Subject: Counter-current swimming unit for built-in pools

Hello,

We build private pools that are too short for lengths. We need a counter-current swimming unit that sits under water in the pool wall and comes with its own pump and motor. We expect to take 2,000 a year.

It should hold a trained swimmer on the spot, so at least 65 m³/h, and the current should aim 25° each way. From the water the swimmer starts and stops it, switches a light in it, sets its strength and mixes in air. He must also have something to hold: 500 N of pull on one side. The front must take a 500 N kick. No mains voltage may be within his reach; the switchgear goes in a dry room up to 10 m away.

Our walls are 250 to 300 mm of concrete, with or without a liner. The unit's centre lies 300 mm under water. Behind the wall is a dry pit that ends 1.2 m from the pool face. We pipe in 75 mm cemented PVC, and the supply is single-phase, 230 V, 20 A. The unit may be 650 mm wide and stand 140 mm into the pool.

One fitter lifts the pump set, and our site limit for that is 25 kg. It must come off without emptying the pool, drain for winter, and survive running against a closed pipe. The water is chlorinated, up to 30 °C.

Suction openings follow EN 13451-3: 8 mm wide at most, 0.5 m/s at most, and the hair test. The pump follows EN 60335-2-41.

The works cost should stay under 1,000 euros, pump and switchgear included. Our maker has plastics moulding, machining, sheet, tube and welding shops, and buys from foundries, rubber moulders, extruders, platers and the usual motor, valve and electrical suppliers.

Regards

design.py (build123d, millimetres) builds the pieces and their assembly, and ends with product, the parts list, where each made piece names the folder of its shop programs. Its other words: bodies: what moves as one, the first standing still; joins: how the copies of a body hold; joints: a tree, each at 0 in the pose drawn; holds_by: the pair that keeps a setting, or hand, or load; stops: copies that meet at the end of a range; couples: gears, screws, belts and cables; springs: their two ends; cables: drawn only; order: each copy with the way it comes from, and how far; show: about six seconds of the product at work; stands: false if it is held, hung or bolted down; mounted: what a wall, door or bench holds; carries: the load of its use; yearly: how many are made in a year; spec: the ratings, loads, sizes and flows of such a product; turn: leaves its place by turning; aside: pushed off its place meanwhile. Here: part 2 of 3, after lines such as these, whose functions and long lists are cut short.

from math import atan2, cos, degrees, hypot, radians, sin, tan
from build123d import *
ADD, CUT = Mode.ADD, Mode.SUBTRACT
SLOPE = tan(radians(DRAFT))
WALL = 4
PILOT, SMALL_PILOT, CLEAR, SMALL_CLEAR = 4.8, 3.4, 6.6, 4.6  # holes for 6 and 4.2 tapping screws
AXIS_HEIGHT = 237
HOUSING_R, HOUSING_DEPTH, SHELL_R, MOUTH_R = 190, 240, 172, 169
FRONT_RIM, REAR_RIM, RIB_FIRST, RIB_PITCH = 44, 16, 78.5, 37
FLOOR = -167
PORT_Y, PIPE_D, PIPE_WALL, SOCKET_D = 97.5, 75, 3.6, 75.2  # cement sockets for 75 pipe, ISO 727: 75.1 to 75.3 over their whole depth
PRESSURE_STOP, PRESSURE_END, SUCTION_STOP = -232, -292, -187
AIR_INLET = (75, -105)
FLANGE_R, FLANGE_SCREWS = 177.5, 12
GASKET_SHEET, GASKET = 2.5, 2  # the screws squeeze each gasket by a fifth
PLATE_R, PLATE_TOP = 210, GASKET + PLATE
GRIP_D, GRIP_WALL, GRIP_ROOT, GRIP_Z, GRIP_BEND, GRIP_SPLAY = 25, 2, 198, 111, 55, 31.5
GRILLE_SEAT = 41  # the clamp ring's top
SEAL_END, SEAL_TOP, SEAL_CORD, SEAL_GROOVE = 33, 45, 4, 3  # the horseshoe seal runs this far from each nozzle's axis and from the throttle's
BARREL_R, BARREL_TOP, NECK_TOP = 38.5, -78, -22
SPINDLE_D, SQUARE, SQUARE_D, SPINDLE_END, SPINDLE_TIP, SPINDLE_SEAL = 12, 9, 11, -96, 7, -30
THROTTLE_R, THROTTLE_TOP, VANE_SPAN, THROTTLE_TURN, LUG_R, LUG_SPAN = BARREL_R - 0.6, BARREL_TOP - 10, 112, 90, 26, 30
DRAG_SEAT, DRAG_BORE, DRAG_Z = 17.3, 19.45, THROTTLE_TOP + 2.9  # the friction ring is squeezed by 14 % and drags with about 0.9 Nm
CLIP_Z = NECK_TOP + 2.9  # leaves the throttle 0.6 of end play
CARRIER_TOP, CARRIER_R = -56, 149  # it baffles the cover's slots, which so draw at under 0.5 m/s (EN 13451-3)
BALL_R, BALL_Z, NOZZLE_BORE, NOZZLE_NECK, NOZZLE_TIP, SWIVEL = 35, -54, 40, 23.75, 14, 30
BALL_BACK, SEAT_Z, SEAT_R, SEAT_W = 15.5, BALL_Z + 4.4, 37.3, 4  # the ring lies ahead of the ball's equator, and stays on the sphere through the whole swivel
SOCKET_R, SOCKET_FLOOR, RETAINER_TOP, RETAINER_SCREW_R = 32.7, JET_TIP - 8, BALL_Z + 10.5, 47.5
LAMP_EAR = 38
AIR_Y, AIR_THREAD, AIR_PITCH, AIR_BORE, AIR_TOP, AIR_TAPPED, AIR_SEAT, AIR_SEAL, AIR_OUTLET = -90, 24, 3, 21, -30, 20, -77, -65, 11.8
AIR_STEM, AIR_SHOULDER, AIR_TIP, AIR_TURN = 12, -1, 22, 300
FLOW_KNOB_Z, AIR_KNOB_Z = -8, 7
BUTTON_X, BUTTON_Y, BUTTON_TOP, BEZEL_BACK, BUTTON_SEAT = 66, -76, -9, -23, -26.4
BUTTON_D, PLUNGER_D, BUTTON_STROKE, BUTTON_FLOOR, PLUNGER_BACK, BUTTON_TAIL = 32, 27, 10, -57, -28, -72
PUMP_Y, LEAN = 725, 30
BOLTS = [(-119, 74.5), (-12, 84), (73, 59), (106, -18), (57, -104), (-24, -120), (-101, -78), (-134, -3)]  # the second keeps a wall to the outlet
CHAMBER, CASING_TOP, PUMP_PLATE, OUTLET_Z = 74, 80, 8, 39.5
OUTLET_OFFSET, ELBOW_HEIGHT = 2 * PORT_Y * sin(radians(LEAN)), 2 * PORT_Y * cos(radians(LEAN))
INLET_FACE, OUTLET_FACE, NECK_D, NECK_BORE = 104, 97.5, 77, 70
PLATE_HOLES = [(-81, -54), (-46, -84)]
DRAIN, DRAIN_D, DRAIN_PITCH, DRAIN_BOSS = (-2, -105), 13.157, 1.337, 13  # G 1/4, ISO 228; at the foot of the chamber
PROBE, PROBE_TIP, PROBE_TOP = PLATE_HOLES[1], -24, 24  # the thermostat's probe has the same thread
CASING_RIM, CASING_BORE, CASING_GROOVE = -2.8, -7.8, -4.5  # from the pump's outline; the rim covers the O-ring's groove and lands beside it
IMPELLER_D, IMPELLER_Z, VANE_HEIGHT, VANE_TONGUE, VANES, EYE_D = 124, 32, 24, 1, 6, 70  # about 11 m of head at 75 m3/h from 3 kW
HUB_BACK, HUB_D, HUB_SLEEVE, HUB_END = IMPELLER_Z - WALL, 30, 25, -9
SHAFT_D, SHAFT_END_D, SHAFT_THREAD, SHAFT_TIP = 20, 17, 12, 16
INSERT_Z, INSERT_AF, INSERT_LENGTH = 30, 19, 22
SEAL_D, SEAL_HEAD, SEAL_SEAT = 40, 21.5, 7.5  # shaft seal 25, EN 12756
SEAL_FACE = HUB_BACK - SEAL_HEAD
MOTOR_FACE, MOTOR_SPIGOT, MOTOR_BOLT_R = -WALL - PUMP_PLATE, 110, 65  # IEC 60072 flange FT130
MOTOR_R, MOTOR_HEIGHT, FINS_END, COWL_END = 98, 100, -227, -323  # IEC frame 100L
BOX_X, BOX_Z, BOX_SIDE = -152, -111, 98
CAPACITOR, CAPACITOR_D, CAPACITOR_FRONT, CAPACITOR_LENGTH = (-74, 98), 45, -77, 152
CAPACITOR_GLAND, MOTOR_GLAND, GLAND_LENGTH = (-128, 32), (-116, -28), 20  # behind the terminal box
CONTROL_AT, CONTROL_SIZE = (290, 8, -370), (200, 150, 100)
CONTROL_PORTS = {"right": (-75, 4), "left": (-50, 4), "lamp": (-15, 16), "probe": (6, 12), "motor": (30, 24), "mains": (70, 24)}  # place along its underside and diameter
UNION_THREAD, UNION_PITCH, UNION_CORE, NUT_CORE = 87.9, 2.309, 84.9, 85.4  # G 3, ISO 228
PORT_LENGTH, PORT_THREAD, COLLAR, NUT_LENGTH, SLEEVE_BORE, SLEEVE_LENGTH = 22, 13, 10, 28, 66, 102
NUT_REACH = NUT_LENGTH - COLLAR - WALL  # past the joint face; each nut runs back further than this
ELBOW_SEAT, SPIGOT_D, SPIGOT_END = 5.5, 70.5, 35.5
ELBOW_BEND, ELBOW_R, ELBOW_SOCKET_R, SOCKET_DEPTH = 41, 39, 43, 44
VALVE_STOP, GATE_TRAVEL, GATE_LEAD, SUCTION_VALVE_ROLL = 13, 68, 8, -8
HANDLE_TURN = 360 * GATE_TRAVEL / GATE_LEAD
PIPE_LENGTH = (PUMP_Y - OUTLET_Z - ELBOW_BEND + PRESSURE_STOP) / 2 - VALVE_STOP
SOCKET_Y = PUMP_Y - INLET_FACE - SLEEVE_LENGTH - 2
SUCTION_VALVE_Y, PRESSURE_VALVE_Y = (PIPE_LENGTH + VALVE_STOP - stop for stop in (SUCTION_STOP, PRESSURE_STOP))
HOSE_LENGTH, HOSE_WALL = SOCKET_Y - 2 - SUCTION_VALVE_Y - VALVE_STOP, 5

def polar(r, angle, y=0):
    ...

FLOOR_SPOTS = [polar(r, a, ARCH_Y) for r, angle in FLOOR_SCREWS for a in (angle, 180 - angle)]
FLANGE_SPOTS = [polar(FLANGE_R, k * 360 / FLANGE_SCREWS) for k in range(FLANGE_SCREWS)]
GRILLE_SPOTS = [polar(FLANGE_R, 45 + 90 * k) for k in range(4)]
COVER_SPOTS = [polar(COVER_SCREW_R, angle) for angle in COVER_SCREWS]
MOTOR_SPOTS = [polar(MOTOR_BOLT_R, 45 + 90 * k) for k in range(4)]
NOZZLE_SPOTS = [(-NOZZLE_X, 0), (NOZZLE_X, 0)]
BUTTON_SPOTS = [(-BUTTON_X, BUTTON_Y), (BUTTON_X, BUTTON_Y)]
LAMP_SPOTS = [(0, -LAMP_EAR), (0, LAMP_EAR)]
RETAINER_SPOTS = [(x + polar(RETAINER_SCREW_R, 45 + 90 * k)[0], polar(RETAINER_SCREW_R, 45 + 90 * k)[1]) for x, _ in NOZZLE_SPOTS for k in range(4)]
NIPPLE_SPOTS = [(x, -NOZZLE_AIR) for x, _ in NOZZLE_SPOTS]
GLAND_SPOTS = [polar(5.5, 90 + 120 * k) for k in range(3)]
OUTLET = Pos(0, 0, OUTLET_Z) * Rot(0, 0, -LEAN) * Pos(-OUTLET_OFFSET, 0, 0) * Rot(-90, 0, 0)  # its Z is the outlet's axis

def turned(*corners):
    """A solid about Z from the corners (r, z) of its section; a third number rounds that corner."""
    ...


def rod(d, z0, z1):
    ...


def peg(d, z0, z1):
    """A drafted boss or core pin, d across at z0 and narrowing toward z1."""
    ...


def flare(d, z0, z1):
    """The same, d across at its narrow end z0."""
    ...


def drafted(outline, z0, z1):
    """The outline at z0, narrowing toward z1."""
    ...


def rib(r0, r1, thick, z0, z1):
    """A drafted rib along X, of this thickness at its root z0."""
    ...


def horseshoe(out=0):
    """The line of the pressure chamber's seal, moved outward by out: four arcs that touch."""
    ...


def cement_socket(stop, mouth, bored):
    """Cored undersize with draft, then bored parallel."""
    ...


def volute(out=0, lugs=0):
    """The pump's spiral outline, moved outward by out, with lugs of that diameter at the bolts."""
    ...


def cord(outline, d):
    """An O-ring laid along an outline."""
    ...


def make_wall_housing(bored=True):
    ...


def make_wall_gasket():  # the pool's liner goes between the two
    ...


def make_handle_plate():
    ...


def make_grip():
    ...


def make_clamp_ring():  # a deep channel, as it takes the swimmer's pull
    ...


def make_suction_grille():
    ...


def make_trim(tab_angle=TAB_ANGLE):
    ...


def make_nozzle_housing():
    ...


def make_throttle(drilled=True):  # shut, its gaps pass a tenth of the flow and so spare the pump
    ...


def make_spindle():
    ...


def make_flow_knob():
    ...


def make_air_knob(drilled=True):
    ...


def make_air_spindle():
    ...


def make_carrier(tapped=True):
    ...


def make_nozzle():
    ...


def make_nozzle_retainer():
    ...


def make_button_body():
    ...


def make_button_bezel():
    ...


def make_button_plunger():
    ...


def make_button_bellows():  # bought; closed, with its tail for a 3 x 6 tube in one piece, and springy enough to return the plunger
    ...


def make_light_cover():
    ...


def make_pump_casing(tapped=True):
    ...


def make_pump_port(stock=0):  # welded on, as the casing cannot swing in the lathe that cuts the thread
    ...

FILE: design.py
def make_front_plate():
    with BuildPart() as plate:
        with BuildSketch():
            add(volute(0, 18))
            Circle(45, mode=CUT)
            with Locations(*BOLTS):
                Circle(3.5, mode=CUT)
            with PolarLocations(58, 4, 45), Locations((0, 0)):
                Circle(4.5, mode=CUT)
            with PolarLocations(58, 4, 15):
                Circle(4.5, mode=CUT)
            with Locations(*PLATE_HOLES):
                Circle(14.5, mode=CUT)
            with Locations(DRAIN):
                Circle(11, mode=CUT)
        extrude(amount=PUMP_PLATE)
    return plate.part

def make_rear_plate():
    with BuildPart() as plate:
        with BuildSketch():
            add(volute(0, 18))
            Circle(MOTOR_SPIGOT / 2 + 0.15, mode=CUT)
            with Locations(*BOLTS):
                Circle(3, mode=CUT)  # M6
            with Locations(*MOTOR_SPOTS):
                Circle(4.5, mode=CUT)
        extrude(amount=PUMP_PLATE)
    return plate.part


def make_seal_plate(bored=True):
    top, seat, ring = 6, SEAL_FACE - SEAL_SEAT, MOTOR_SPIGOT / 2 - 0.05
    with BuildPart() as plate:
        add(drafted(volute(-1), 0, -WALL))
        with Locations(*BOLTS):
            add(peg(16, 0, -WALL))
        add(drafted(volute(CASING_BORE - 0.3), 0, top))
        add(drafted(volute(-12), -WALL, top - WALL), mode=CUT)
        with BuildPart():
            with PolarLocations(0, 8, 22.5):
                add(rib(20, 140, 3.2, top - WALL, -WALL))
            add(drafted(volute(-10), -WALL, top), mode=Mode.INTERSECT)
        add(turned((ring - 3.3, top - WALL), (ring + 0.1, top - WALL), (ring, -WALL - 4), (ring - 3.1, -WALL - 4)))  # centres in the rear plate
        add(peg(SEAL_D + 2 * WALL, top - WALL, seat - WALL))
        add(rod(SEAL_D, top, seat) if bored else flare(SEAL_D - 0.8, seat, top), mode=CUT)  # seat of the shaft seal
        add(peg(HUB_SLEEVE + 3, seat, seat - WALL), mode=CUT)
        with BuildSketch():
            add(volute(CASING_GROOVE))
            add(volute(CASING_BORE - 0.3), mode=CUT)
        extrude(amount=-2.4, mode=CUT)
        with Locations(*BOLTS):
            add(peg(CLEAR + 0.1, -WALL, 0), mode=CUT)
    return plate.part


def vane(thick):
    with BuildSketch() as outline:
        with BuildLine():
            path = ThreePointArc(polar(33, 0), polar(46, 34), polar(IMPELLER_D / 2 - 3, 64))  # it leaves at 21 degrees
        SlotArc(path, thick)
    return outline.sketch


def make_impeller():  # turns clockwise seen from the inlet
    nose = INSERT_Z + INSERT_LENGTH + 3.5
    with BuildPart() as impeller:
        add(peg(IMPELLER_D, IMPELLER_Z, HUB_BACK))
        add(turned((0, IMPELLER_Z), (HUB_D / 2, IMPELLER_Z), (HUB_D / 2 - 0.3, nose, 5), (0, nose)))  # the closed hub and its sleeve through the seal keep the shaft dry, EN 60335-2-41
        add(peg(HUB_SLEEVE, HUB_BACK, HUB_END))
        with PolarLocations(0, VANES):
            add(drafted(vane(3.6), IMPELLER_Z, IMPELLER_Z + VANE_HEIGHT + VANE_TONGUE))
        add(flare(SHAFT_END_D + 0.3, INSERT_Z, HUB_END), mode=CUT)
        with Locations((0, 0, INSERT_Z)):
            add(make_impeller_insert(), mode=CUT)
            add(rod(SHAFT_THREAD + 1, 0, INSERT_LENGTH), mode=CUT)
    return impeller.part


def make_impeller_shroud():
    under, eye = IMPELLER_Z + VANE_HEIGHT, EYE_D / 2
    with BuildPart() as shroud:
        add(turned((eye + 0.3, under, 7), (IMPELLER_D / 2, under), (IMPELLER_D / 2 - 0.1, under + 3.5), (eye + 4.1, under + 3.5, 3.5), (eye + 3.9, CHAMBER - 2), (eye, CHAMBER - 2)))
        with PolarLocations(0, VANES):  # the vanes are welded into these grooves
            add(drafted(vane(3.5), under - 1, under + VANE_TONGUE), mode=CUT)
    return shroud.part


# Pipework


def union_collar(inside):
    """The flange that a union nut draws onto a port, with its O-ring's groove, and the rim on which the nut bears."""
    r = UNION_CORE / 2 - 0.55
    return [(SLEEVE_BORE / 2, 0), (35, 0), (35, 2.7), (39.6, 2.7), (39.6, 0), (r, 0), (r - 0.1, COLLAR), (inside + 0.05, COLLAR), (inside, ELBOW_SEAT)]


def make_inlet_sleeve():
    r = PIPE_D / 2
    with BuildPart() as sleeve:
        add(turned(*union_collar(r + 2), (r + 0.5, ELBOW_SEAT), (r, SLEEVE_LENGTH - SOCKET_DEPTH - 2), (r, SLEEVE_LENGTH), (SLEEVE_BORE / 2 + 1, SLEEVE_LENGTH)))
    return sleeve.part


def make_outlet_sleeve():  # the elbow's leg is cemented on the spigot and into the rim, so that the nut runs back over the leg
    r, lap = SPIGOT_D / 2, SPIGOT_END - ELBOW_SEAT
    with BuildPart() as sleeve:
        add(turned(*union_collar(ELBOW_R + 0.05), (r + lap * SLOPE, ELBOW_SEAT), (r, SPIGOT_END), (SLEEVE_BORE / 2 - 0.4, SPIGOT_END)))
    return sleeve.part


def make_union_nut(mouth=UNION_THREAD, bore=UNION_THREAD):
    top, end = COLLAR + WALL, -NUT_REACH
    with BuildPart() as grip:
        add(rib(47, 50, 4.2, end + 4, top - 4))
        add(peg(99, end + 4, top), mode=Mode.INTERSECT)
    with BuildPart() as nut:
        add(turned((ELBOW_R + 0.4, top), (47.6, top, 1.5), (48, end + 4), (49.86, end + 4), (49.9, end), (mouth / 2, end), (bore / 2, -1), (UNION_CORE / 2 - 0.1, -1), (UNION_CORE / 2 - 0.25, COLLAR), (ELBOW_R + 0.3, COLLAR)))
        with PolarLocations(0, 40):
            add(grip.part)
    return nut.part


def elbow_bend(r):
    with BuildPart() as bend:
        with BuildSketch(Plane.XY.offset(ELBOW_BEND)):
            Circle(r)
        revolve(axis=Axis((0, -ELBOW_BEND, ELBOW_BEND), (1, 0, 0)), revolution_arc=-90)
    return bend.part


def elbow_cores(bored=False):
    """The waterway as two straight cores that meet at the mitre, and the hollow of the stub."""
    r, end, mitre = ELBOW_R - 3.6, ELBOW_HEIGHT - OUTLET_FACE - ELBOW_SEAT, Plane((0, 0, 0), z_dir=(0, 1, 1))
    with BuildPart() as level:
        add(elbow_bend(r))
        add(peg(2 * r - 0.2, ELBOW_BEND, -ELBOW_BEND), mode=Mode.INTERSECT)
        split(bisect_by=mitre)
    with BuildPart() as rising:
        add(level.part.mirror(mitre))
        add(flare(SPIGOT_D + 0.15, end + ELBOW_SEAT - SPIGOT_END, end).moved(Rot(90, 0, 0)))
    with BuildPart() as socket:
        add(level.part)
        with Locations((0, 0, ELBOW_BEND)):
            add(cement_socket(0, SOCKET_DEPTH, bored))
            add(turned((0, SOCKET_DEPTH - 2), (SOCKET_D / 2 - 1, SOCKET_DEPTH - 2), (SOCKET_D / 2 + 1, SOCKET_DEPTH), (0, SOCKET_DEPTH)))
    with BuildPart() as stub:
        add(peg(52, 50, -10).moved(Rot(-90, 0, 0)))
        add(elbow_bend(ELBOW_R), mode=CUT)
        with Locations(Rot(-90, 0, 0)), PolarLocations(0, 2, 0, 180):
            add(rib(-30, 30, 3.2, -10, 50), mode=CUT)
    return socket.part, rising.part, stub.part


def make_elbow(bored=True):
    end, r, mouth = ELBOW_HEIGHT - OUTLET_FACE - ELBOW_SEAT, ELBOW_SOCKET_R, ELBOW_BEND + SOCKET_DEPTH
    with BuildPart() as elbow:
        add(elbow_bend(ELBOW_R))
        add(rod(2 * ELBOW_R, ELBOW_BEND, end).moved(Rot(90, 0, 0)))
        add(rod(59, -20, 50).moved(Rot(-90, 0, 180)))
        add(turned((0, ELBOW_BEND - 3), (r - 1, ELBOW_BEND - 2.5), (r, ELBOW_BEND - 1.5), (r, mouth - 1), (r - 1, mouth), (0, mouth)))
        with Locations(Location((0, -15, 6), (0, -90, 0))):  # pad, drilled on site if a vent is wanted
            add(flare(10, ELBOW_R + 1, 0))
            add(peg(6, ELBOW_R + 1, ELBOW_R - 0.5), mode=CUT)
        add(elbow_cores(bored), mode=CUT)
    return elbow.part


def make_pipe(length=PIPE_LENGTH, wall=PIPE_WALL):
    return turned((PIPE_D / 2 - wall, 0), (PIPE_D / 2, 0), (PIPE_D / 2, length), (PIPE_D / 2 - wall, length))


# Bought parts


def make_pipe_socket():
    r, end = SOCKET_D / 2, SOCKET_DEPTH + 2
    return turned((r, end), (45, end), (45, -end), (r, -end), (r, -2), (34, -2), (34, 2), (r, 2))


def make_valve_body():
    with BuildPart() as body:
        with Locations((-20, 0)):
            Box(92, 86, 45)
        fillet(body.edges().filter_by(Axis.X), 6)
        add(turned((0, -57), (44, -57), (45, -56), (45, -27.5), (53, -27.5, 1.5), (53, -22), (47, -22), (47, 22), (53, 22), (53, 27.5, 1.5), (45, 27.5), (45, 56), (44, 57), (0, 57)))
        with BuildPart() as bonnet:
            with Locations((-95, 0)):
                Box(68, 74, 32)
            fillet(bonnet.edges().filter_by(Axis.Z).group_by(Axis.X)[0], 27)
            fillet(bonnet.edges().filter_by(Plane.XY), 3)
        with BuildSketch(Plane.XZ) as bar:
            Polygon((-66, -22), (-112, -22), (-119, -16), (-119, 16), (-112, 22), (-66, 22), align=None)
        with Locations((0, -19), (0, 0), (0, 19)):
            add(extrude(bar.sketch, 2, both=True, mode=Mode.PRIVATE))
        with BuildSketch(Plane.YZ.offset(-97)):
            RectangleRounded(58, 40, 4)
        extrude(amount=4)
        with BuildSketch(Plane.YZ.offset(42)):  # slotted foot
            Polygon((-69, -13), (-45, -16), (45, -16), (69, -13), (69, 13), (45, 16), (-45, 16), (-69, 13), align=None)
            with Locations((-69, 0), (69, 0)):
                SlotOverall(38, 9, mode=CUT)
        extrude(amount=7)
        with Locations((-38, 43, -20), (-38, 43, 20)):  # latches of the bonnet
            Box(11, 2, 5, mode=CUT)
        with Locations(Rot(0, -90, 0)):  # gland and its fluted nut
            add(turned((0, 125), (10.5, 125), (10.5, 135), (8.5, 135), (8.5, 150, 2), (0, 150)))
            with PolarLocations(8.5, 10):
                add(rod(3.4, 136, 146))
            add(rod(8.1, 100, 150), mode=CUT)
        add(rod(64, -57, 57), mode=CUT)
        add(rod(SOCKET_D, VALVE_STOP, 57), mode=CUT)
        add(rod(SOCKET_D, -VALVE_STOP, -57), mode=CUT)
        extrude(gate_outline(GATE_TRAVEL, 0.1), 7.05, both=True, mode=CUT)
    return body.part


def gate_outline(stroke=0, play=0):
    with BuildSketch() as outline:
        with Locations((stroke / 2 - GATE_TRAVEL, 0)):
            SlotOverall(stroke + 69.6 + 2 * play, 69.6 + 2 * play) if stroke else Circle(34.8)
        with Locations((-100, 0)):
            Rectangle(44, 18 + 2 * play)
    return outline.sketch


def make_valve_gate():
    with BuildPart() as gate:
        extrude(gate_outline(), 7, both=True)
        add(rod(8, 36, 125).moved(Rot(0, -90, 0)), mode=CUT)
    return gate.part


def make_valve_spindle():
    with BuildPart() as spindle:
        add(rod(8, 38, 173).moved(Rot(0, -90, 0)))
        with Locations((-173, 0)):
            add(turned((0, -38), (3.6, -38, 1), (3.6, 38, 1), (0, 38)))
    return spindle.part

def make_motor_frame():
    front, foot = MOTOR_FACE - 50, -MOTOR_HEIGHT
    with BuildPart() as frame:
        with BuildSketch(Plane.XY.offset(FINS_END)):
            with GridLocations(0, 12, 1, 11):
                Rectangle(2 * MOTOR_R, 3)
            with GridLocations(12, 0, 11, 1):
                Rectangle(3, 2 * MOTOR_R)
        extrude(amount=front - FINS_END)
        add(turned((0, FINS_END), (MOTOR_R - 2, FINS_END), (MOTOR_R - 2, front - 14), (82, front), (0, front)), mode=Mode.INTERSECT)
        add(turned((50, MOTOR_FACE + 3.5), (MOTOR_SPIGOT / 2, MOTOR_FACE + 3.5), (MOTOR_SPIGOT / 2, MOTOR_FACE), (80, MOTOR_FACE), (80, MOTOR_FACE - 16), (62, MOTOR_FACE - 16), (62, front + 16),
                   (84, front + 16, 6), (84, front), (82, front), (82, FINS_END - 15), (0, FINS_END - 15), (0, MOTOR_FACE - 20), (50, MOTOR_FACE - 20)))
        with Locations((0, -60, MOTOR_FACE - 10)):  # the shaft seal's drips fall through here
            Box(12, 50, 14, mode=CUT)
        with BuildPart():  # feet
            with Locations((75, foot + 6.5, -145)):
                Box(46, 13, 178)
            with Locations((75, foot, -145)):
                Box(46, 6, 90, mode=CUT)
            with BuildSketch(Plane.XY.offset(-193)):
                Polygon((98, foot + 13), (72, -48), (62, -48), (88, foot + 13), align=None)
            extrude(amount=96)
            with Locations(*[Location((80, foot, z), (90, 0, 0)) for z in (-75, -215)]):
                Cylinder(6, 30, mode=CUT)
            mirror(about=Plane.YZ)
        with BuildSketch(Plane.YZ.offset(BOX_X + 6)):  # terminal box
            with Locations((0, BOX_Z)):
                RectangleRounded(BOX_SIDE, BOX_SIDE, 8)
        extrude(amount=-BOX_X - 66)
        with Locations(CAPACITOR_GLAND, MOTOR_GLAND):
            add(rod(20, BOX_Z - BOX_SIDE / 2, BOX_Z - BOX_SIDE / 2 - GLAND_LENGTH))
        with Locations(Rot(0, 0, degrees(atan2(CAPACITOR[1], CAPACITOR[0])))), Locations((90, 0, -142)):  # rail for the capacitor
            Box(2 * (hypot(*CAPACITOR) - CAPACITOR_D / 2 - 91), 12, 156)
        with Locations(*MOTOR_SPOTS):
            add(rod(8, MOTOR_FACE, MOTOR_FACE - 16), mode=CUT)
        add(rod(SHAFT_D + 0.1, 0, COWL_END), mode=CUT)
        add(rod(91, front - 10, FINS_END + 10), mode=CUT)
    return frame.part

def make_terminal_lid():
    with BuildPart() as lid:
        with BuildSketch():
            RectangleRounded(BOX_SIDE, BOX_SIDE, 8)
        extrude(amount=6)
        fillet(lid.edges().group_by(Axis.Z)[-1], 5)
        with GridLocations(BOX_SIDE - 14, BOX_SIDE - 14, 2, 2):
            add(rod(16, 1.5, 6), mode=CUT)
            add(screw_head(9).moved(Pos(0, 0, 1.5)))
    return lid.part


def make_motor_cowl():
    with BuildPart() as cowl:
        add(turned((0, COWL_END), (MOTOR_R, COWL_END, 12), (MOTOR_R, FINS_END), (MOTOR_R - 3, FINS_END), (MOTOR_R - 3, COWL_END + 3, 9), (0, COWL_END + 3)))
        with BuildSketch(Plane.XY.offset(COWL_END)):  # air grille
            for r in range(78, 20, -11):
                Circle(r)
                Circle(r - 7, mode=CUT)
            with PolarLocations(0, 3):
                Rectangle(2 * MOTOR_R, 6, mode=CUT)
        extrude(amount=3, mode=CUT)
    return cowl.part


def make_motor_shaft():  # with rotor and fan
    with BuildPart() as shaft:
        add(rod(SHAFT_D, MOTOR_FACE, COWL_END + 25))
        add(rod(90, MOTOR_FACE - 61, FINS_END + 11))
        with PolarLocations(0, 7):
            add(rib(0, 80, 3, COWL_END + 25, COWL_END + 60))
        add(rod(SHAFT_END_D, MOTOR_FACE, INSERT_Z))
        add(rod(SHAFT_THREAD, INSERT_Z, INSERT_Z + SHAFT_TIP))  # left-hand, so that running draws the impeller's insert onto the shoulder
    return shaft.part


def make_impeller_insert():
    with BuildPart() as insert:
        with BuildSketch():
            RegularPolygon(INSERT_AF / 2, 6, major_radius=False)
        extrude(amount=INSERT_LENGTH)
        add(washer(INSERT_AF - 2, 2 * INSERT_AF, 3).moved(Pos(0, 0, 10)), mode=CUT)
        add(rod(SHAFT_THREAD, 0, SHAFT_TIP + 3), mode=CUT)
    return insert.part


def make_temperature_probe():
    r = DRAIN_D / 2
    with BuildPart() as probe:
        add(turned((0, PROBE_TIP), (4, PROBE_TIP, 1), (4, -12), (r, -12), (r, 0), (9, 0), (9, 3), (6, 3), (6, PROBE_TOP), (0, PROBE_TOP)))
        with BuildSketch(Plane.XY.offset(3)):
            RegularPolygon(8.5, 6, major_radius=False)
        extrude(amount=12)
    return probe.part


def make_capacitor():
    return turned((0, 0), (CAPACITOR_D / 2, 0, 1), (CAPACITOR_D / 2, -CAPACITOR_LENGTH, 1), (0, -CAPACITOR_LENGTH))


def washer(bore, outside, thick):
    return turned((bore / 2, 0), (outside / 2, 0), (outside / 2, thick), (bore / 2, thick))


def make_lamp():
    with BuildPart() as lamp:
        add(turned((0, -26), (22, -26, 5), (22, 0), (30, 0), (30, 14, 2), (0, 14)))
        with BuildSketch():
            SlotCenterToCenter(2 * LAMP_EAR, 11, rotation=90)
            with Locations(*LAMP_SPOTS):
                Circle(SMALL_CLEAR / 2, mode=CUT)
        extrude(amount=WALL)
    return lamp.part


def make_conduit_gland():  # it belongs on a conduit that rises above the water line, and sits in that conduit's socket here
    with BuildPart() as gland:
        add(rod(25, 0, -26))
        with BuildSketch(Plane.XY.offset(-26)):
            RegularPolygon(18, 6)
        extrude(amount=-18)
        for d, hole in zip((7, 6, 6), GLAND_SPOTS):
            with Locations(hole):
                add(rod(d, 0, -44), mode=CUT)
    return gland.part


def make_check_valve():  # keeps the pump from driving water out of the air intake when a nozzle is blocked
    return turned((6, 0), (10, 0), (10, -21), (15, -21, 2), (15, -61, 2), (10.05, -61), (10.05, -45), (6, -45))


def make_control_box():
    wide, high, deep = CONTROL_SIZE
    with BuildPart() as box:
        with BuildSketch():
            RectangleRounded(wide, high, 8)
        extrude(amount=-deep)
        fillet(box.edges().group_by(Axis.Z)[0], 5)
        for x, d in CONTROL_PORTS.values():  # cable glands and tube tails
            with Locations(Location((x, -high / 2, -deep / 2), (90, 0, 0))):
                add(rod(d, 0, GLAND_LENGTH))
        with BuildSketch():  # lugs for the wall
            with GridLocations(wide, high - 40, 2, 2):
                SlotOverall(32, 14)
            with GridLocations(wide + 18, high - 40, 2, 2):
                Circle(2.75, mode=CUT)
        extrude(amount=-WALL)
    return box.part


def hose_clip(d):
    with BuildPart() as clip:
        add(rod(d + 1.2, 0, 6))
        with Locations((0, d / 2 + 1, 3)):  # its ear is pinched shut
            Box(4, 3, 6)
        add(rod(d, 0, 6), mode=CUT)
    return clip.part


def make_circlip():
    with BuildPart() as clip:
        add(washer(9, 18.5, 1.1))
        with Locations((0, -7)):
            Box(7.8, 14, 3, mode=CUT)
    return clip.part


def o_ring(bore, section):
    with BuildPart() as ring:
        Torus((bore + section) / 2, section / 2)
    return ring.part


def screw_head(d):
    with BuildPart() as head:
        add(turned((0, 0), (d / 2, 0), (d / 2, 0.43 * d, 0.18 * d), (0, 0.43 * d)))
        with PolarLocations(0, 2, 0, 180), Locations((0, 0, 0.43 * d)):
            Box(0.55 * d, 0.12 * d, 0.4 * d, mode=CUT)
    return head.part


def tapping_screw(d, length):
    with BuildPart() as screw:
        add(screw_head(1.9 * d))
        add(turned((0, 0), (d / 2, 0), (d / 2, 0.8 * d - length), (0.1 * d, -length), (0, -length)))
    return screw.part


def socket_screw(d, length, head, height, key, edge, socket=0):
    with BuildPart() as screw:
        add(turned((0, height), (head / 2, height, edge), (head / 2, 0), (d / 2, 0), (d / 2, -length), (0, -length)))
        with BuildSketch(Plane.XY.offset(height)):
            RegularPolygon(key / 2, 6, major_radius=False)
        extrude(amount=-(socket or 0.55 * height), mode=CUT)
    return screw.part


FACE = Location((0, 0, AXIS_HEIGHT), (90, 0, 0))
PUMP = FACE * Pos(0, -PORT_Y, -PUMP_Y)
UNIONS = [PUMP * Pos(0, 0, INLET_FACE), PUMP * OUTLET * Pos(0, 0, OUTLET_FACE)]
CONTROL = FACE * Location(CONTROL_AT, (0, 90, 0))
VALVES = [FACE * Pos(0, -PORT_Y, -SUCTION_VALVE_Y) * Rot(0, 0, SUCTION_VALVE_ROLL), FACE * Pos(0, PORT_Y, -PRESSURE_VALVE_Y)]


def at(spots, z, piece, frame=FACE):
    return [frame * Pos(x, y, z) * piece for x, y in spots]


if __name__ == "__main__":
    gasket, grip, pipe, short_screw, small_screw = make_wall_gasket(), make_grip(), make_pipe(), tapping_screw(6, 22), tapping_screw(4.2, 16)
    port, nut, union_ring, valve, gate, stem = make_pump_port(), make_union_nut(), o_ring(71, 3.5), make_valve_body(), make_valve_gate(), make_valve_spindle()
    strap, flat_washer = washer(CAPACITOR_D, CAPACITOR_D + 2, 16), washer(8.4, 16, 1.6)
    assembly = Compound(children=[
        FACE * make_wall_housing(),  # Wall housing-1
        FACE * Pos(0, 0, REAR_RIM - HOUSING_DEPTH - 11.6) * o_ring(342, 16),  # Sealing cord-1
        FACE * Pos(0, 0, FLOOR - WALL) * make_conduit_gland(),  # Conduit gland-1
        FACE * Pos(*AIR_INLET, FLOOR - WALL) * make_check_valve(),  # Check valve-1
        FACE * Pos(*AIR_INLET, FLOOR + 5) * hose_clip(13),  # Hose clip-1
        *[FACE * Pos(0, 0, z) * gasket for z in (-GASKET_SHEET, 0)],  # Wall gasket
        FACE * Pos(0, 0, GASKET) * make_handle_plate(),  # Handle plate-1
        *[FACE * Rot(0, 0, turn) * Pos(GRIP_ROOT, 0, PLATE_TOP) * grip for turn in (180, 0)],  # Grip
        FACE * make_clamp_ring(),  # Clamp ring-1
        *at(FLANGE_SPOTS, PLATE_TOP + WALL, tapping_screw(6, 40)),  # Flange screw
        FACE * make_suction_grille(),  # Suction grille-1
        *at(GRILLE_SPOTS, GRILLE_SEAT + WALL, flat_washer),  # Grille washer
        *at(GRILLE_SPOTS, GRILLE_SEAT + WALL + 1.6, short_screw),  # Grille screw
        FACE * make_trim(),  # Trim-1
        FACE * make_nozzle_housing(),  # Nozzle housing-1
        FACE * Pos(0, 0, FLOOR - SEAL_GROOVE / 2) * cord(horseshoe(), SEAL_CORD),  # Horseshoe seal-1
        *at(FLOOR_SPOTS, FLOOR + WALL + 0.5, short_screw),  # Floor screw
        FACE * Pos(0, PORT_Y) * make_throttle(),  # Throttle-1
        FACE * Pos(0, PORT_Y, DRAG_Z) * o_ring(34, 2.5),  # Friction ring-1
        FACE * Pos(0, PORT_Y) * make_spindle(),  # Throttle spindle-1
        FACE * Pos(0, PORT_Y, SPINDLE_SEAL) * o_ring(9, 2),  # Spindle O-ring-1
        FACE * Pos(0, PORT_Y, NECK_TOP) * washer(13, 24, 2.5),  # Spindle washer-1
        FACE * Pos(0, PORT_Y, CLIP_Z + 0.05) * make_circlip(),  # Spindle clip-1
        FACE * Pos(0, PORT_Y, FLOW_KNOB_Z) * make_flow_knob(),  # Flow knob-1
        FACE * make_carrier(),  # Carrier-1
        *at(NOZZLE_SPOTS, SEAT_Z, o_ring(69, 3)),  # Ball seat
        *at(NOZZLE_SPOTS, BALL_Z, make_nozzle()),  # Nozzle
        *at(NOZZLE_SPOTS, BALL_Z, make_nozzle_retainer()),  # Nozzle retainer
        *at(RETAINER_SPOTS, CARRIER_TOP + WALL, small_screw),  # Retainer screw
        FACE * Pos(0, 0, CARRIER_TOP) * make_lamp(),  # Lamp-1
        *at(LAMP_SPOTS, CARRIER_TOP + WALL, small_screw),  # Lamp screw
        FACE * Pos(0, AIR_Y) * make_air_spindle(),  # Air spindle-1
        FACE * Pos(0, AIR_Y, AIR_SEAL) * o_ring(15.5, 2.5),  # Air O-ring-1
        FACE * Pos(0, AIR_Y, AIR_KNOB_Z) * make_air_knob(),  # Air knob-1
        FACE * make_light_cover(),  # Light cover-1
        *at(COVER_SPOTS, CARRIER_TOP + WALL, short_screw),  # Cover screw
        *at(BUTTON_SPOTS, 0, make_button_body()),  # Button body
        *at(BUTTON_SPOTS, 0, make_button_plunger()),  # Button plunger
        *at(BUTTON_SPOTS, BUTTON_FLOOR, make_button_bellows()),  # Button bellows
        *at(BUTTON_SPOTS, 0, make_button_bezel()),  # Button bezel
        *at(BUTTON_SPOTS, (BEZEL_BACK + BUTTON_SEAT) / 2, o_ring(37, 4)),  # Button O-ring
        *at(BUTTON_SPOTS, BUTTON_TAIL + 2, hose_clip(6)),  # Tube clip
        FACE * Pos(0, -PORT_Y, SUCTION_STOP - PIPE_LENGTH) * pipe,  # Pipe-1
        FACE * Pos(0, PORT_Y, PRESSURE_STOP - PIPE_LENGTH) * pipe,  # Pipe-2
        VALVES[1] * Pos(0, 0, -VALVE_STOP - PIPE_LENGTH) * make_pipe(wall=HOSE_WALL),  # Pressure hose-1
        VALVES[0] * Pos(0, 0, -VALVE_STOP - HOSE_LENGTH) * make_pipe(HOSE_LENGTH, HOSE_WALL),  # Suction hose-1
        *[place * valve for place in VALVES],  # Valve body
        *[place * gate for place in VALVES],  # Valve gate
        *[place * stem for place in VALVES],  # Valve spindle
        FACE * Pos(0, -PORT_Y, -SOCKET_Y) * make_pipe_socket(),  # Pipe socket-1
        UNIONS[0] * make_inlet_sleeve(),  # Inlet sleeve-1
        UNIONS[1] * make_outlet_sleeve(),  # Outlet sleeve-1
        *[place * nut for place in UNIONS],  # Union nut
        *[place * Pos(0, 0, 1.35) * union_ring for place in UNIONS],  # Union O-ring
        FACE * Pos(0, PORT_Y, OUTLET_Z - PUMP_Y) * Rot(0, 0, -LEAN) * make_elbow(),  # Elbow-1
        PUMP * make_pump_casing(),  # Pump casing-1
        *[place * port for place in UNIONS],  # Pump port
        PUMP * Pos(*DRAIN, CASING_TOP - 0.15) * washer(DRAIN_D + 0.1, 18, 1.5),  # Drain gasket-1
        PUMP * Pos(*DRAIN, CASING_TOP + 1.2) * socket_screw(DRAIN_D, 12, 18, 3, 6, 0.5, 7),  # Drain plug-1
        PUMP * Pos(*PROBE, CASING_TOP - 0.15) * washer(DRAIN_D + 0.1, 18, 1.5),  # Probe gasket-1
        PUMP * Pos(*PROBE, CASING_TOP + 1.2) * make_temperature_probe(),  # Temperature probe-1
        PUMP * Pos(0, 0, CASING_TOP) * make_front_plate(),  # Front plate-1
        *at(BOLTS, CASING_TOP + PUMP_PLATE, socket_screw(6, 100, 10, 6, 5, 0.6), PUMP),  # Casing bolt
        PUMP * Pos(0, 0, -1.2) * cord(volute(CASING_GROOVE - 1.8), 3),  # Casing O-ring-1
        PUMP * make_seal_plate(),  # Seal plate-1
        PUMP * Pos(0, 0, MOTOR_FACE) * make_rear_plate(),  # Rear plate-1
        *at(MOTOR_SPOTS, -WALL, socket_screw(8, 20, 14, 4.4, 5, 3.7), PUMP),  # Motor screw
        PUMP * Pos(0, 0, SEAL_FACE - SEAL_SEAT) * washer(HUB_SLEEVE + 1, SEAL_D + 0.09, SEAL_SEAT),  # Shaft seal seat-1
        PUMP * Pos(0, 0, SEAL_FACE) * washer(HUB_SLEEVE - 0.8, SEAL_D - 1, SEAL_HEAD),  # Shaft seal head-1
        PUMP * Pos(0, 0, MOTOR_FACE - 10) * washer(SHAFT_D - 0.5, 40, 3),  # Slinger-1
        PUMP * make_impeller(),  # Impeller-1
        PUMP * make_impeller_shroud(),  # Impeller shroud-1
        PUMP * Pos(0, 0, INSERT_Z) * make_impeller_insert(),  # Impeller insert-1
        PUMP * make_motor_frame(),  # Motor frame-1
        PUMP * make_motor_shaft(),  # Motor shaft-1
        PUMP * make_motor_cowl(),  # Motor cowl-1
        PUMP * Location((BOX_X + 6, 0, BOX_Z), (0, -90, 0)) * make_terminal_lid(),  # Terminal lid-1
        PUMP * Pos(*CAPACITOR, CAPACITOR_FRONT) * make_capacitor(),  # Capacitor-1
        *[PUMP * Pos(*CAPACITOR, CAPACITOR_FRONT - back) * strap for back in (50, 116)],  # Capacitor strap
        CONTROL * make_control_box(),  # Control box-1
    ])


def made(name, material, finish):
    return {name: {"folder": name.lower().replace(" ", "_"), "material": material, "finish": finish}}


def bought(what, material, finish, *names, **more):
    return {name: {"bought": what, "material": material, "finish": finish, **more} for name in names}


def thread(male, d, pitch, start, end):
    return {"male": male, "d": d, "pitch": pitch, "from": list(start), "to": list(end)}


def spot(frame, x=0, y=0, z=0):
    return list((frame * Pos(x, y, z)).position)


def way(frame, x=0, y=0, z=1):
    return list(Vector(spot(frame, x, y, z)) - Vector(spot(frame)))


def copies(name, count):
    return [f"{name}-{k + 1}" for k in range(count)]


def put(side, travel, *names):
    """One step for each name, or list of names."""
    return [{"put": name if isinstance(name, list) else [name], "from": side, "travel": travel} for name in names]


def group(name, side, travel, first, *steps):
    return [{"group": name, "steps": [{"put": first if isinstance(first, list) else [first]}, *steps]}, *put(side, travel, "@" + name)]


def run(d, finish, *points):
    """A hose or cable through (frame, place, direction) points."""
    return {"d": d, "finish": finish, "through": [["frame", spot(frame, *place), way(frame, *heading)] for frame, place, heading in points]}


def control_port(name, cover=0):
    """A run's last point, on the control box; a tube covers its tail."""
    return CONTROL, (CONTROL_PORTS[name][0], cover - CONTROL_SIZE[1] / 2 - GLAND_LENGTH, -CONTROL_SIZE[2] / 2), UP


POOL, PIT, UP_OUTLET = [0, -1, 0], [0, 1, 0], way(UNIONS[1])
BACK, FRONT, RIGHT, UP = (0, 0, -1), (0, 0, 1), (1, 0, 0), (0, 1, 0)
GLAND_END = BOX_Z - BOX_SIDE / 2 - GLAND_LENGTH
LAMP_LOOP = [((-20, 18, -112), (-2, 7, -2)), ((0, 49, -118), (7, 1, -1)), ((26, 26, -133), (-1, -8, -4))]  # places and headings; it lies under the arch on a radius of 23 or more
AIR_LOOP = [((70, -56, -103), (-3, 8, 0)), ((30, -1, -123), (-8, 2, -5)), ((-14, -38, -150), (-1, -7, 0))]  # one wide turn, on a radius of 42 or more
WHITE, BLACK, GREY, STEEL, A4, GLASS_PP = "white plastic", "#6a6f76 plastic", "#9aa0a6 plastic", "stainless steel", "stainless steel 316", "PP-GF30"
MOTOR = "single-phase pump motor IEC 100L B34, 230 V 50 Hz, 3 kW, 2850 rpm, IP55, with thermal cut-out, run capacitor and long stainless pump shaft with M12 left-hand end"

VALVE, SHAFT_SEAL = "PVC gate valve 75, cement sockets, T handle, 2.5 bar, EPDM seat seals, stem sealed by an EPDM O-ring in its gland", "mechanical shaft seal 25, carbon on ceramic, EPDM bellows"
CONTROLLER = "pneumatic control box 230 V, IP65: 30 mA RCD, 20 A slow fuse, contactor with overload relay, timer board with two 15 mbar air switches, 12 V safety transformer, 12 V thermostat with adjustable setting, earth terminal"
O_RINGS = {"Spindle O-ring": "9x2", "Friction ring": "34x2.5", "Air O-ring": "15.5x2.5", "Button O-ring": "37x4", "Ball seat": "69x3", "Union O-ring": "71x3.5"}  # 70 Shore; the buttons' are 50, and only spring their bayonets
SIDES = list(enumerate(("left", "right"), 1))
LINES = list(enumerate(("suction", "pressure"), 1))

product = {
    "name": "Built-in counter-current swimming unit with pump",
    "yearly": 2000,
    "pieces": {
        **{k: v for name in ("Wall housing", "Suction grille", "Nozzle housing", "Carrier", "Nozzle", "Nozzle retainer", "Flow knob", "Air knob", "Button body",
                             "Button bezel", "Button plunger") for k, v in made(name, "ABS", WHITE).items()},
        **{k: v for name in ("Pump casing", "Pump port", "Seal plate", "Impeller", "Impeller shroud", "Throttle") for k, v in made(name, GLASS_PP, BLACK).items()},
        **{k: v for name in ("Pipe", "Elbow", "Inlet sleeve", "Outlet sleeve", "Union nut", "Air spindle") for k, v in made(name, "PVC", GREY).items()},
        **{k: v for name in ("Trim", "Handle plate", "Grip", "Throttle spindle") for k, v in made(name, A4, STEEL).items()},
        **made("Clamp ring", GLASS_PP, WHITE),
        **made("Front plate", "aluminium 5052-H32", "#7a8087 paint"),
        **made("Rear plate", "aluminium 5052-H32", "#7a8087 paint"),
        **made("Light cover", "PC", "#dfe8ee plastic"),  # translucent, so that the lamp shines through
        **made("Wall gasket", "rubber EPDM", "black rubber"),
        **bought("TAPPING 6x40", A4, STEEL, "Flange screw"),
        **bought("TAPPING 6x22", A4, STEEL, "Grille screw", "Floor screw", "Cover screw"),
        **bought("TAPPING 4.2x16", A4, STEEL, "Retainer screw", "Lamp screw"),
        **bought("ISO4762 M6x100", A4, STEEL, "Casing bolt"),  # these and the motor's screws go in with thread lock
        **bought("ISO7380 M8x20", A4, STEEL, "Motor screw"),
        **bought("ISO7089 M8", A4, STEEL, "Grille washer"),
        **bought("closed moulding insert M12 left-hand, hexagon 19 x 22", "brass C360", "brass", "Impeller insert", threads=[thread(False, SHAFT_THREAD, 1.75, (0, 0, 0), (0, 0, SHAFT_TIP + 3))]),
        **bought("PP screw plug G1/4 with collar and hexagon socket 6", "PP", BLACK, "Drain plug", threads=[thread(True, DRAIN_D, DRAIN_PITCH, (0, 0, 0), (0, 0, -12))]),
        **bought("EPDM flat sealing ring G1/4, 13 x 18 x 1.5", "rubber EPDM", "black rubber", "Drain gasket", "Probe gasket"),
        **bought("12 V temperature probe G1/4 for the control box's thermostat, with plug-on lead", A4, STEEL, "Temperature probe", threads=[thread(True, DRAIN_D, DRAIN_PITCH, (0, 0, 0), (0, 0, -12))]),
        **bought("ISO7089 M12", A4, STEEL, "Spindle washer"),
        **bought("DIN6799 9", A4, STEEL, "Spindle clip"),
        **{name: {"bought": "ORING " + size, "material": "rubber EPDM", "finish": "black rubber"} for name, size in O_RINGS.items()},
        **bought("EPDM O-ring 248 x 4, laid in a horseshoe", "rubber EPDM", "black rubber", "Horseshoe seal"),
        **bought("EPDM O-ring 215 x 3, laid in a spiral", "rubber EPDM", "black rubber", "Casing O-ring"),
        **bought("EPDM sealing cord 16, joined to a ring", "rubber EPDM", "black rubber", "Sealing cord"),

        **bought("closed, self-returning air-button bellows 24 with hose tail 4, free length 36, 0.7 N/mm", "TPE", "black rubber", "Button bellows"),
        **bought("EPDM slinger ring 20 x 40 x 3", "rubber EPDM", "black rubber", "Slinger"),
        **bought("three-way sealing gland for a 25 conduit socket", "PVC", GREY, "Conduit gland"),
        **bought("potted underwater LED lamp 12 V 6 W, IP68, with two-core cable", "PC", "clear", "Lamp", grams=110),
        **bought("PVC cement socket 75", "PVC", GREY, "Pipe socket"),
        **bought("PVC spiral hose 65 x 75 for cementing, 3 bar", "PVC", GREY, "Suction hose", "Pressure hose"),
        **bought("PVC non-return valve 20 for air, cement ends", "PVC", GREY, "Check valve"),
        **bought("one-ear hose clip 13", A4, STEEL, "Hose clip"),
        **bought("one-ear hose clip 6", A4, STEEL, "Tube clip"),
        **bought(CONTROLLER, "PC", "#c9cdd1 plastic", "Control box", grams=2200),
        **bought(VALVE, "PVC", GREY, "Valve body"),
        **bought(VALVE, "PVC", GREY, "Valve gate", threads=[thread(False, 8, GATE_LEAD / 2, (-36, 0, 0), (-122, 0, 0))]),
        **bought(VALVE, A4, STEEL, "Valve spindle", threads=[thread(True, 8, GATE_LEAD / 2, (-38, 0, 0), (-122, 0, 0))]),
        **bought(SHAFT_SEAL, "ceramic", "white", "Shaft seal seat"),  # with its rubber cup as one ring
        **bought(SHAFT_SEAL, "rubber EPDM", "black rubber", "Shaft seal head"),  # bellows, spring and carbon face as one ring
        **bought(MOTOR, "aluminium", "#8d98a3 paint", "Motor frame", grams=14000, threads=[thread(False, 8, 1.25, (x, y, MOTOR_FACE), (x, y, MOTOR_FACE - 16)) for x, y in MOTOR_SPOTS]),
        **bought(MOTOR, A4, STEEL, "Motor shaft", grams=5500, threads=[thread(True, SHAFT_THREAD, 1.75, (0, 0, INSERT_Z), (0, 0, INSERT_Z + SHAFT_TIP))]),
        **bought(MOTOR, "PP", BLACK, "Motor cowl", "Terminal lid", "Capacitor strap"),
        **bought(MOTOR, "PP", WHITE, "Capacitor", grams=260),
    },
    "bodies": {
        "frame": [],
        "rotor": ["Motor shaft-1", "Slinger-1", "Shaft seal head-1", "Impeller-1", "Impeller shroud-1", "Impeller insert-1"],
        "throttle": ["Throttle-1", "Friction ring-1", "Throttle spindle-1", "Spindle O-ring-1", "Spindle clip-1", "Flow knob-1"],
        "air plug": ["Air spindle-1", "Air O-ring-1", "Air knob-1"],
        **{f"{side} nozzle": [f"Nozzle-{k}"] for k, side in SIDES},
        **{f"{side} plunger": [f"Button plunger-{k}"] for k, side in SIDES},
        **{f"{line} stem": [f"Valve spindle-{k}"] for k, line in LINES},
        **{f"{line} blade": [f"Valve gate-{k}"] for k, line in LINES},
    },
    "joins": [
        *[[f"Grip-{k}", "Handle plate-1", "weld"] for k in (1, 2)],  # TIG
        ["Trim-1", "Suction grille-1", "stake"],  # two tabs are bent tight against the ramps of the sleeve's notches
        ["Carrier-1", "Nozzle housing-1", "glue"],  # all glue is solvent cement, a transition grade where PVC meets ABS
        ["Conduit gland-1", "Wall housing-1", "glue"],
        ["Check valve-1", "Wall housing-1", "glue"],
        ["Sealing cord-1", "Wall housing-1", "press"],
        ["Throttle spindle-1", "Throttle-1", "press"],  # knurled
        ["Friction ring-1", "Throttle-1", "press"],  # stretched onto its seat
        ["Flow knob-1", "Throttle spindle-1", "press"],  # knurled
        ["Air knob-1", "Air spindle-1", "press"],  # knurled
        *[[f"Button bezel-{k}", f"Button body-{k}", "glue"] for k in (1, 2)],
        *[[a, b, "glue"] for line in (["Wall housing-1", "Pipe-1", "Valve body-1", "Suction hose-1", "Pipe socket-1", "Inlet sleeve-1"],
                                      ["Wall housing-1", "Pipe-2", "Valve body-2", "Pressure hose-1", "Elbow-1", "Outlet sleeve-1"]) for a, b in zip(line, line[1:])],
        *[[f"Pump port-{k}", "Pump casing-1", "weld"] for k in (1, 2)],  # socket fusion over the whole taper with a heated tool, DVS 2207-11; the melt's stock and bead are left out
        ["Impeller-1", "Impeller insert-1", "overmould"],
        ["Impeller shroud-1", "Impeller-1", "weld"],  # hot plate
        ["Shaft seal seat-1", "Seal plate-1", "press"],  # these three grip by their rubber
        ["Shaft seal head-1", "Impeller-1", "press"],
        ["Slinger-1", "Motor shaft-1", "press"],
    ],
    "joints": [
        {"name": "pump", "type": "hinge", "on": "frame", "moves": "rotor", "at": spot(PUMP), "axis": PIT},
        {"name": "flow", "type": "hinge", "on": "frame", "moves": "throttle", "at": spot(FACE, 0, PORT_Y), "axis": PIT, "range": [0, THROTTLE_TURN], "holds_by": ["Friction ring-1", "Nozzle housing-1"]},
        {"name": "air", "type": "screw", "on": "frame", "moves": "air plug", "at": spot(FACE, 0, AIR_Y), "axis": POOL, "pitch": AIR_PITCH, "range": [0, AIR_TURN], "holds_by": ["Air O-ring-1", "Carrier-1"]},
        *[{"name": f"{side} jet", "type": "ball", "on": "frame", "moves": f"{side} nozzle", "at": spot(FACE, *NOZZLE_SPOTS[k - 1], BALL_Z), "axis": POOL, "range": [-SWIVEL, SWIVEL],
           "holds_by": [f"Ball seat-{k}", f"Nozzle-{k}"]} for k, side in SIDES],
        *[{"name": f"{side} button", "type": "slide", "on": "frame", "moves": f"{side} plunger", "at": spot(FACE, *BUTTON_SPOTS[k - 1], BUTTON_TOP), "axis": PIT, "range": [0, BUTTON_STROKE]} for k, side in SIDES],
        *[{"name": f"{line} handle", "type": "hinge", "on": "frame", "moves": f"{line} stem", "at": spot(VALVES[k - 1], -140), "axis": way(VALVES[k - 1], *RIGHT), "range": [0, HANDLE_TURN],
           "holds_by": [f"Valve spindle-{k}", f"Valve body-{k}"]} for k, line in LINES],
        *[{"name": f"{line} gate", "type": "slide", "on": "frame", "moves": f"{line} blade", "at": spot(VALVES[k - 1], -GATE_TRAVEL), "axis": way(VALVES[k - 1], *RIGHT), "range": [0, GATE_TRAVEL]} for k, line in LINES],
    ],
    "couples": [{"follows": f"{line} gate", "drive": f"{line} handle", "ratio": GATE_LEAD / 360, "between": [f"Valve gate-{k}", f"Valve spindle-{k}"], "left": True, "starts": 2} for k, line in LINES],
    "stops": [
        *[{"joint": "flow", "at": end, "between": ["Throttle-1", "Nozzle housing-1"]} for end in (0, THROTTLE_TURN)],
        {"joint": "air", "at": 0, "between": ["Air spindle-1", "Carrier-1"]},
        {"joint": "air", "at": AIR_TURN, "between": ["Air knob-1", "Light cover-1"]},
        *[{"joint": f"{side} button", "at": end, "between": [f"Button plunger-{k}", f"{piece}-{k}"]} for k, side in SIDES for end, piece in ((0, "Button bezel"), (BUTTON_STROKE, "Button body"))],
    ],
    "springs": [{"copy": f"Button bellows-{k}", "from": ["frame", spot(FACE, *BUTTON_SPOTS[k - 1], BUTTON_FLOOR)], "to": [f"{side} plunger", spot(FACE, *BUTTON_SPOTS[k - 1], PLUNGER_BACK)]}
                for k, side in SIDES],  # fitted 7 shorter than free: 5 N at rest, 12 N pressed
    "cables": [
        run(7, "black rubber", (PUMP, (*CAPACITOR, CAPACITOR_FRONT - CAPACITOR_LENGTH), BACK), (PUMP, (-103, 68, -298), (-1, -1.3, 0)), (PUMP, (*CAPACITOR_GLAND, -245), FRONT),
            (PUMP, (*CAPACITOR_GLAND, GLAND_END), FRONT)),  # capacitor lead, two cores
        run(10, "black rubber", (PUMP, (*MOTOR_GLAND, GLAND_END), BACK), (PUMP, (-74, -78, -255), (1, -0.8, -0.7)), (PUMP, (0, -108, -280), RIGHT), (PUMP, (190, -108, -140), FRONT),
            (PUMP, (230, -95, 220), FRONT), control_port("motor")),  # 3 x 2.5: live, neutral and earth
        run(5, "black rubber", (PUMP, (*PROBE, CASING_TOP + 1.2 + PROBE_TOP), FRONT), (PUMP, (70, -88, 205), (0.7, 0, 1)), (FACE, (185, -135, -376), RIGHT), control_port("probe")),  # 12 V lead of the thermostat's probe
        run(10, "black rubber", (CONTROL, (190, -200, -20), (-1, 0, 0)), control_port("mains")),  # live, neutral and earth of the fixed supply
        run(20, WHITE, (FACE, (*AIR_INLET, FLOOR - WALL - 45), BACK), (FACE, (*AIR_INLET, -320), BACK), (FACE, (107, 0, -425), (0.3, 1, 0)), (FACE, (140, 110, -425), (0.3, 1, 0))),  # air intake; it rises on above the water line
        run(13, "clear", (FACE, (*AIR_INLET, FLOOR + 2), FRONT), (FACE, (*AIR_INLET, FLOOR + 18), FRONT), *[(FACE, *point) for point in AIR_LOOP], (FACE, (0, AIR_Y, AIR_SEAT - 22), FRONT),
            (FACE, (0, AIR_Y, AIR_SEAT - 6), FRONT)),  # air to the valve
        *[run(10, "clear", (FACE, (side * AIR_OUTLET, AIR_Y, AIR_SEAT - 6), BACK), (FACE, (side * AIR_OUTLET, AIR_Y, AIR_SEAT - 17), BACK), (FACE, (side * 64, -78, -153), (side, 1, -0.1)),
              (FACE, (x, y, SOCKET_FLOOR - 17), FRONT), (FACE, (x, y, SOCKET_FLOOR - 6), FRONT))
          for side, (x, y) in zip((-1, 1), NIPPLE_SPOTS)],  # air to each nozzle, cemented on its tails
        *[run(6, "clear", (FACE, (x, y, BUTTON_TAIL + 10), BACK), (FACE, (x, y, BUTTON_TAIL), BACK), (FACE, (side * 35, -34, -125), (-2 * side, 6, -3)), (FACE, (*hole, FLOOR - WALL), BACK), (FACE, (*hole, -240), BACK),
              (FACE, (190, -130, 3 * hole[0] - 305), RIGHT), control_port(name, 10))
          for side, (x, y), hole, (_, name) in zip((-1, 1), BUTTON_SPOTS, GLAND_SPOTS[1:], SIDES)],  # button tubes to the air switches
        run(7, "black rubber", (FACE, (0, 0, CARRIER_TOP - 26), BACK), *[(FACE, *point) for point in LAMP_LOOP],
            (FACE, (*GLAND_SPOTS[0], FLOOR - WALL), BACK), (FACE, (*GLAND_SPOTS[0], -240), BACK), (FACE, (190, -125, -350), RIGHT), control_port("lamp")),  # both leads of the lamp, with a spare loop
    ],
    "order": [
        {"put": ["Wall housing-1"]},
        *put(PIT, 100, "Sealing cord-1", "Conduit gland-1", "Check valve-1"),
        *put(POOL, 200, "Horseshoe seal-1", "Hose clip-1"),  # each clip is pinched once its hose is on
        *put(POOL, 60, "Wall gasket-1", "Wall gasket-2"),
        *group("handle", POOL, 60, "Handle plate-1", *put(POOL, 40, copies("Grip", 2))),
        *put(POOL, 160, "Clamp ring-1", copies("Flange screw", FLANGE_SCREWS)),
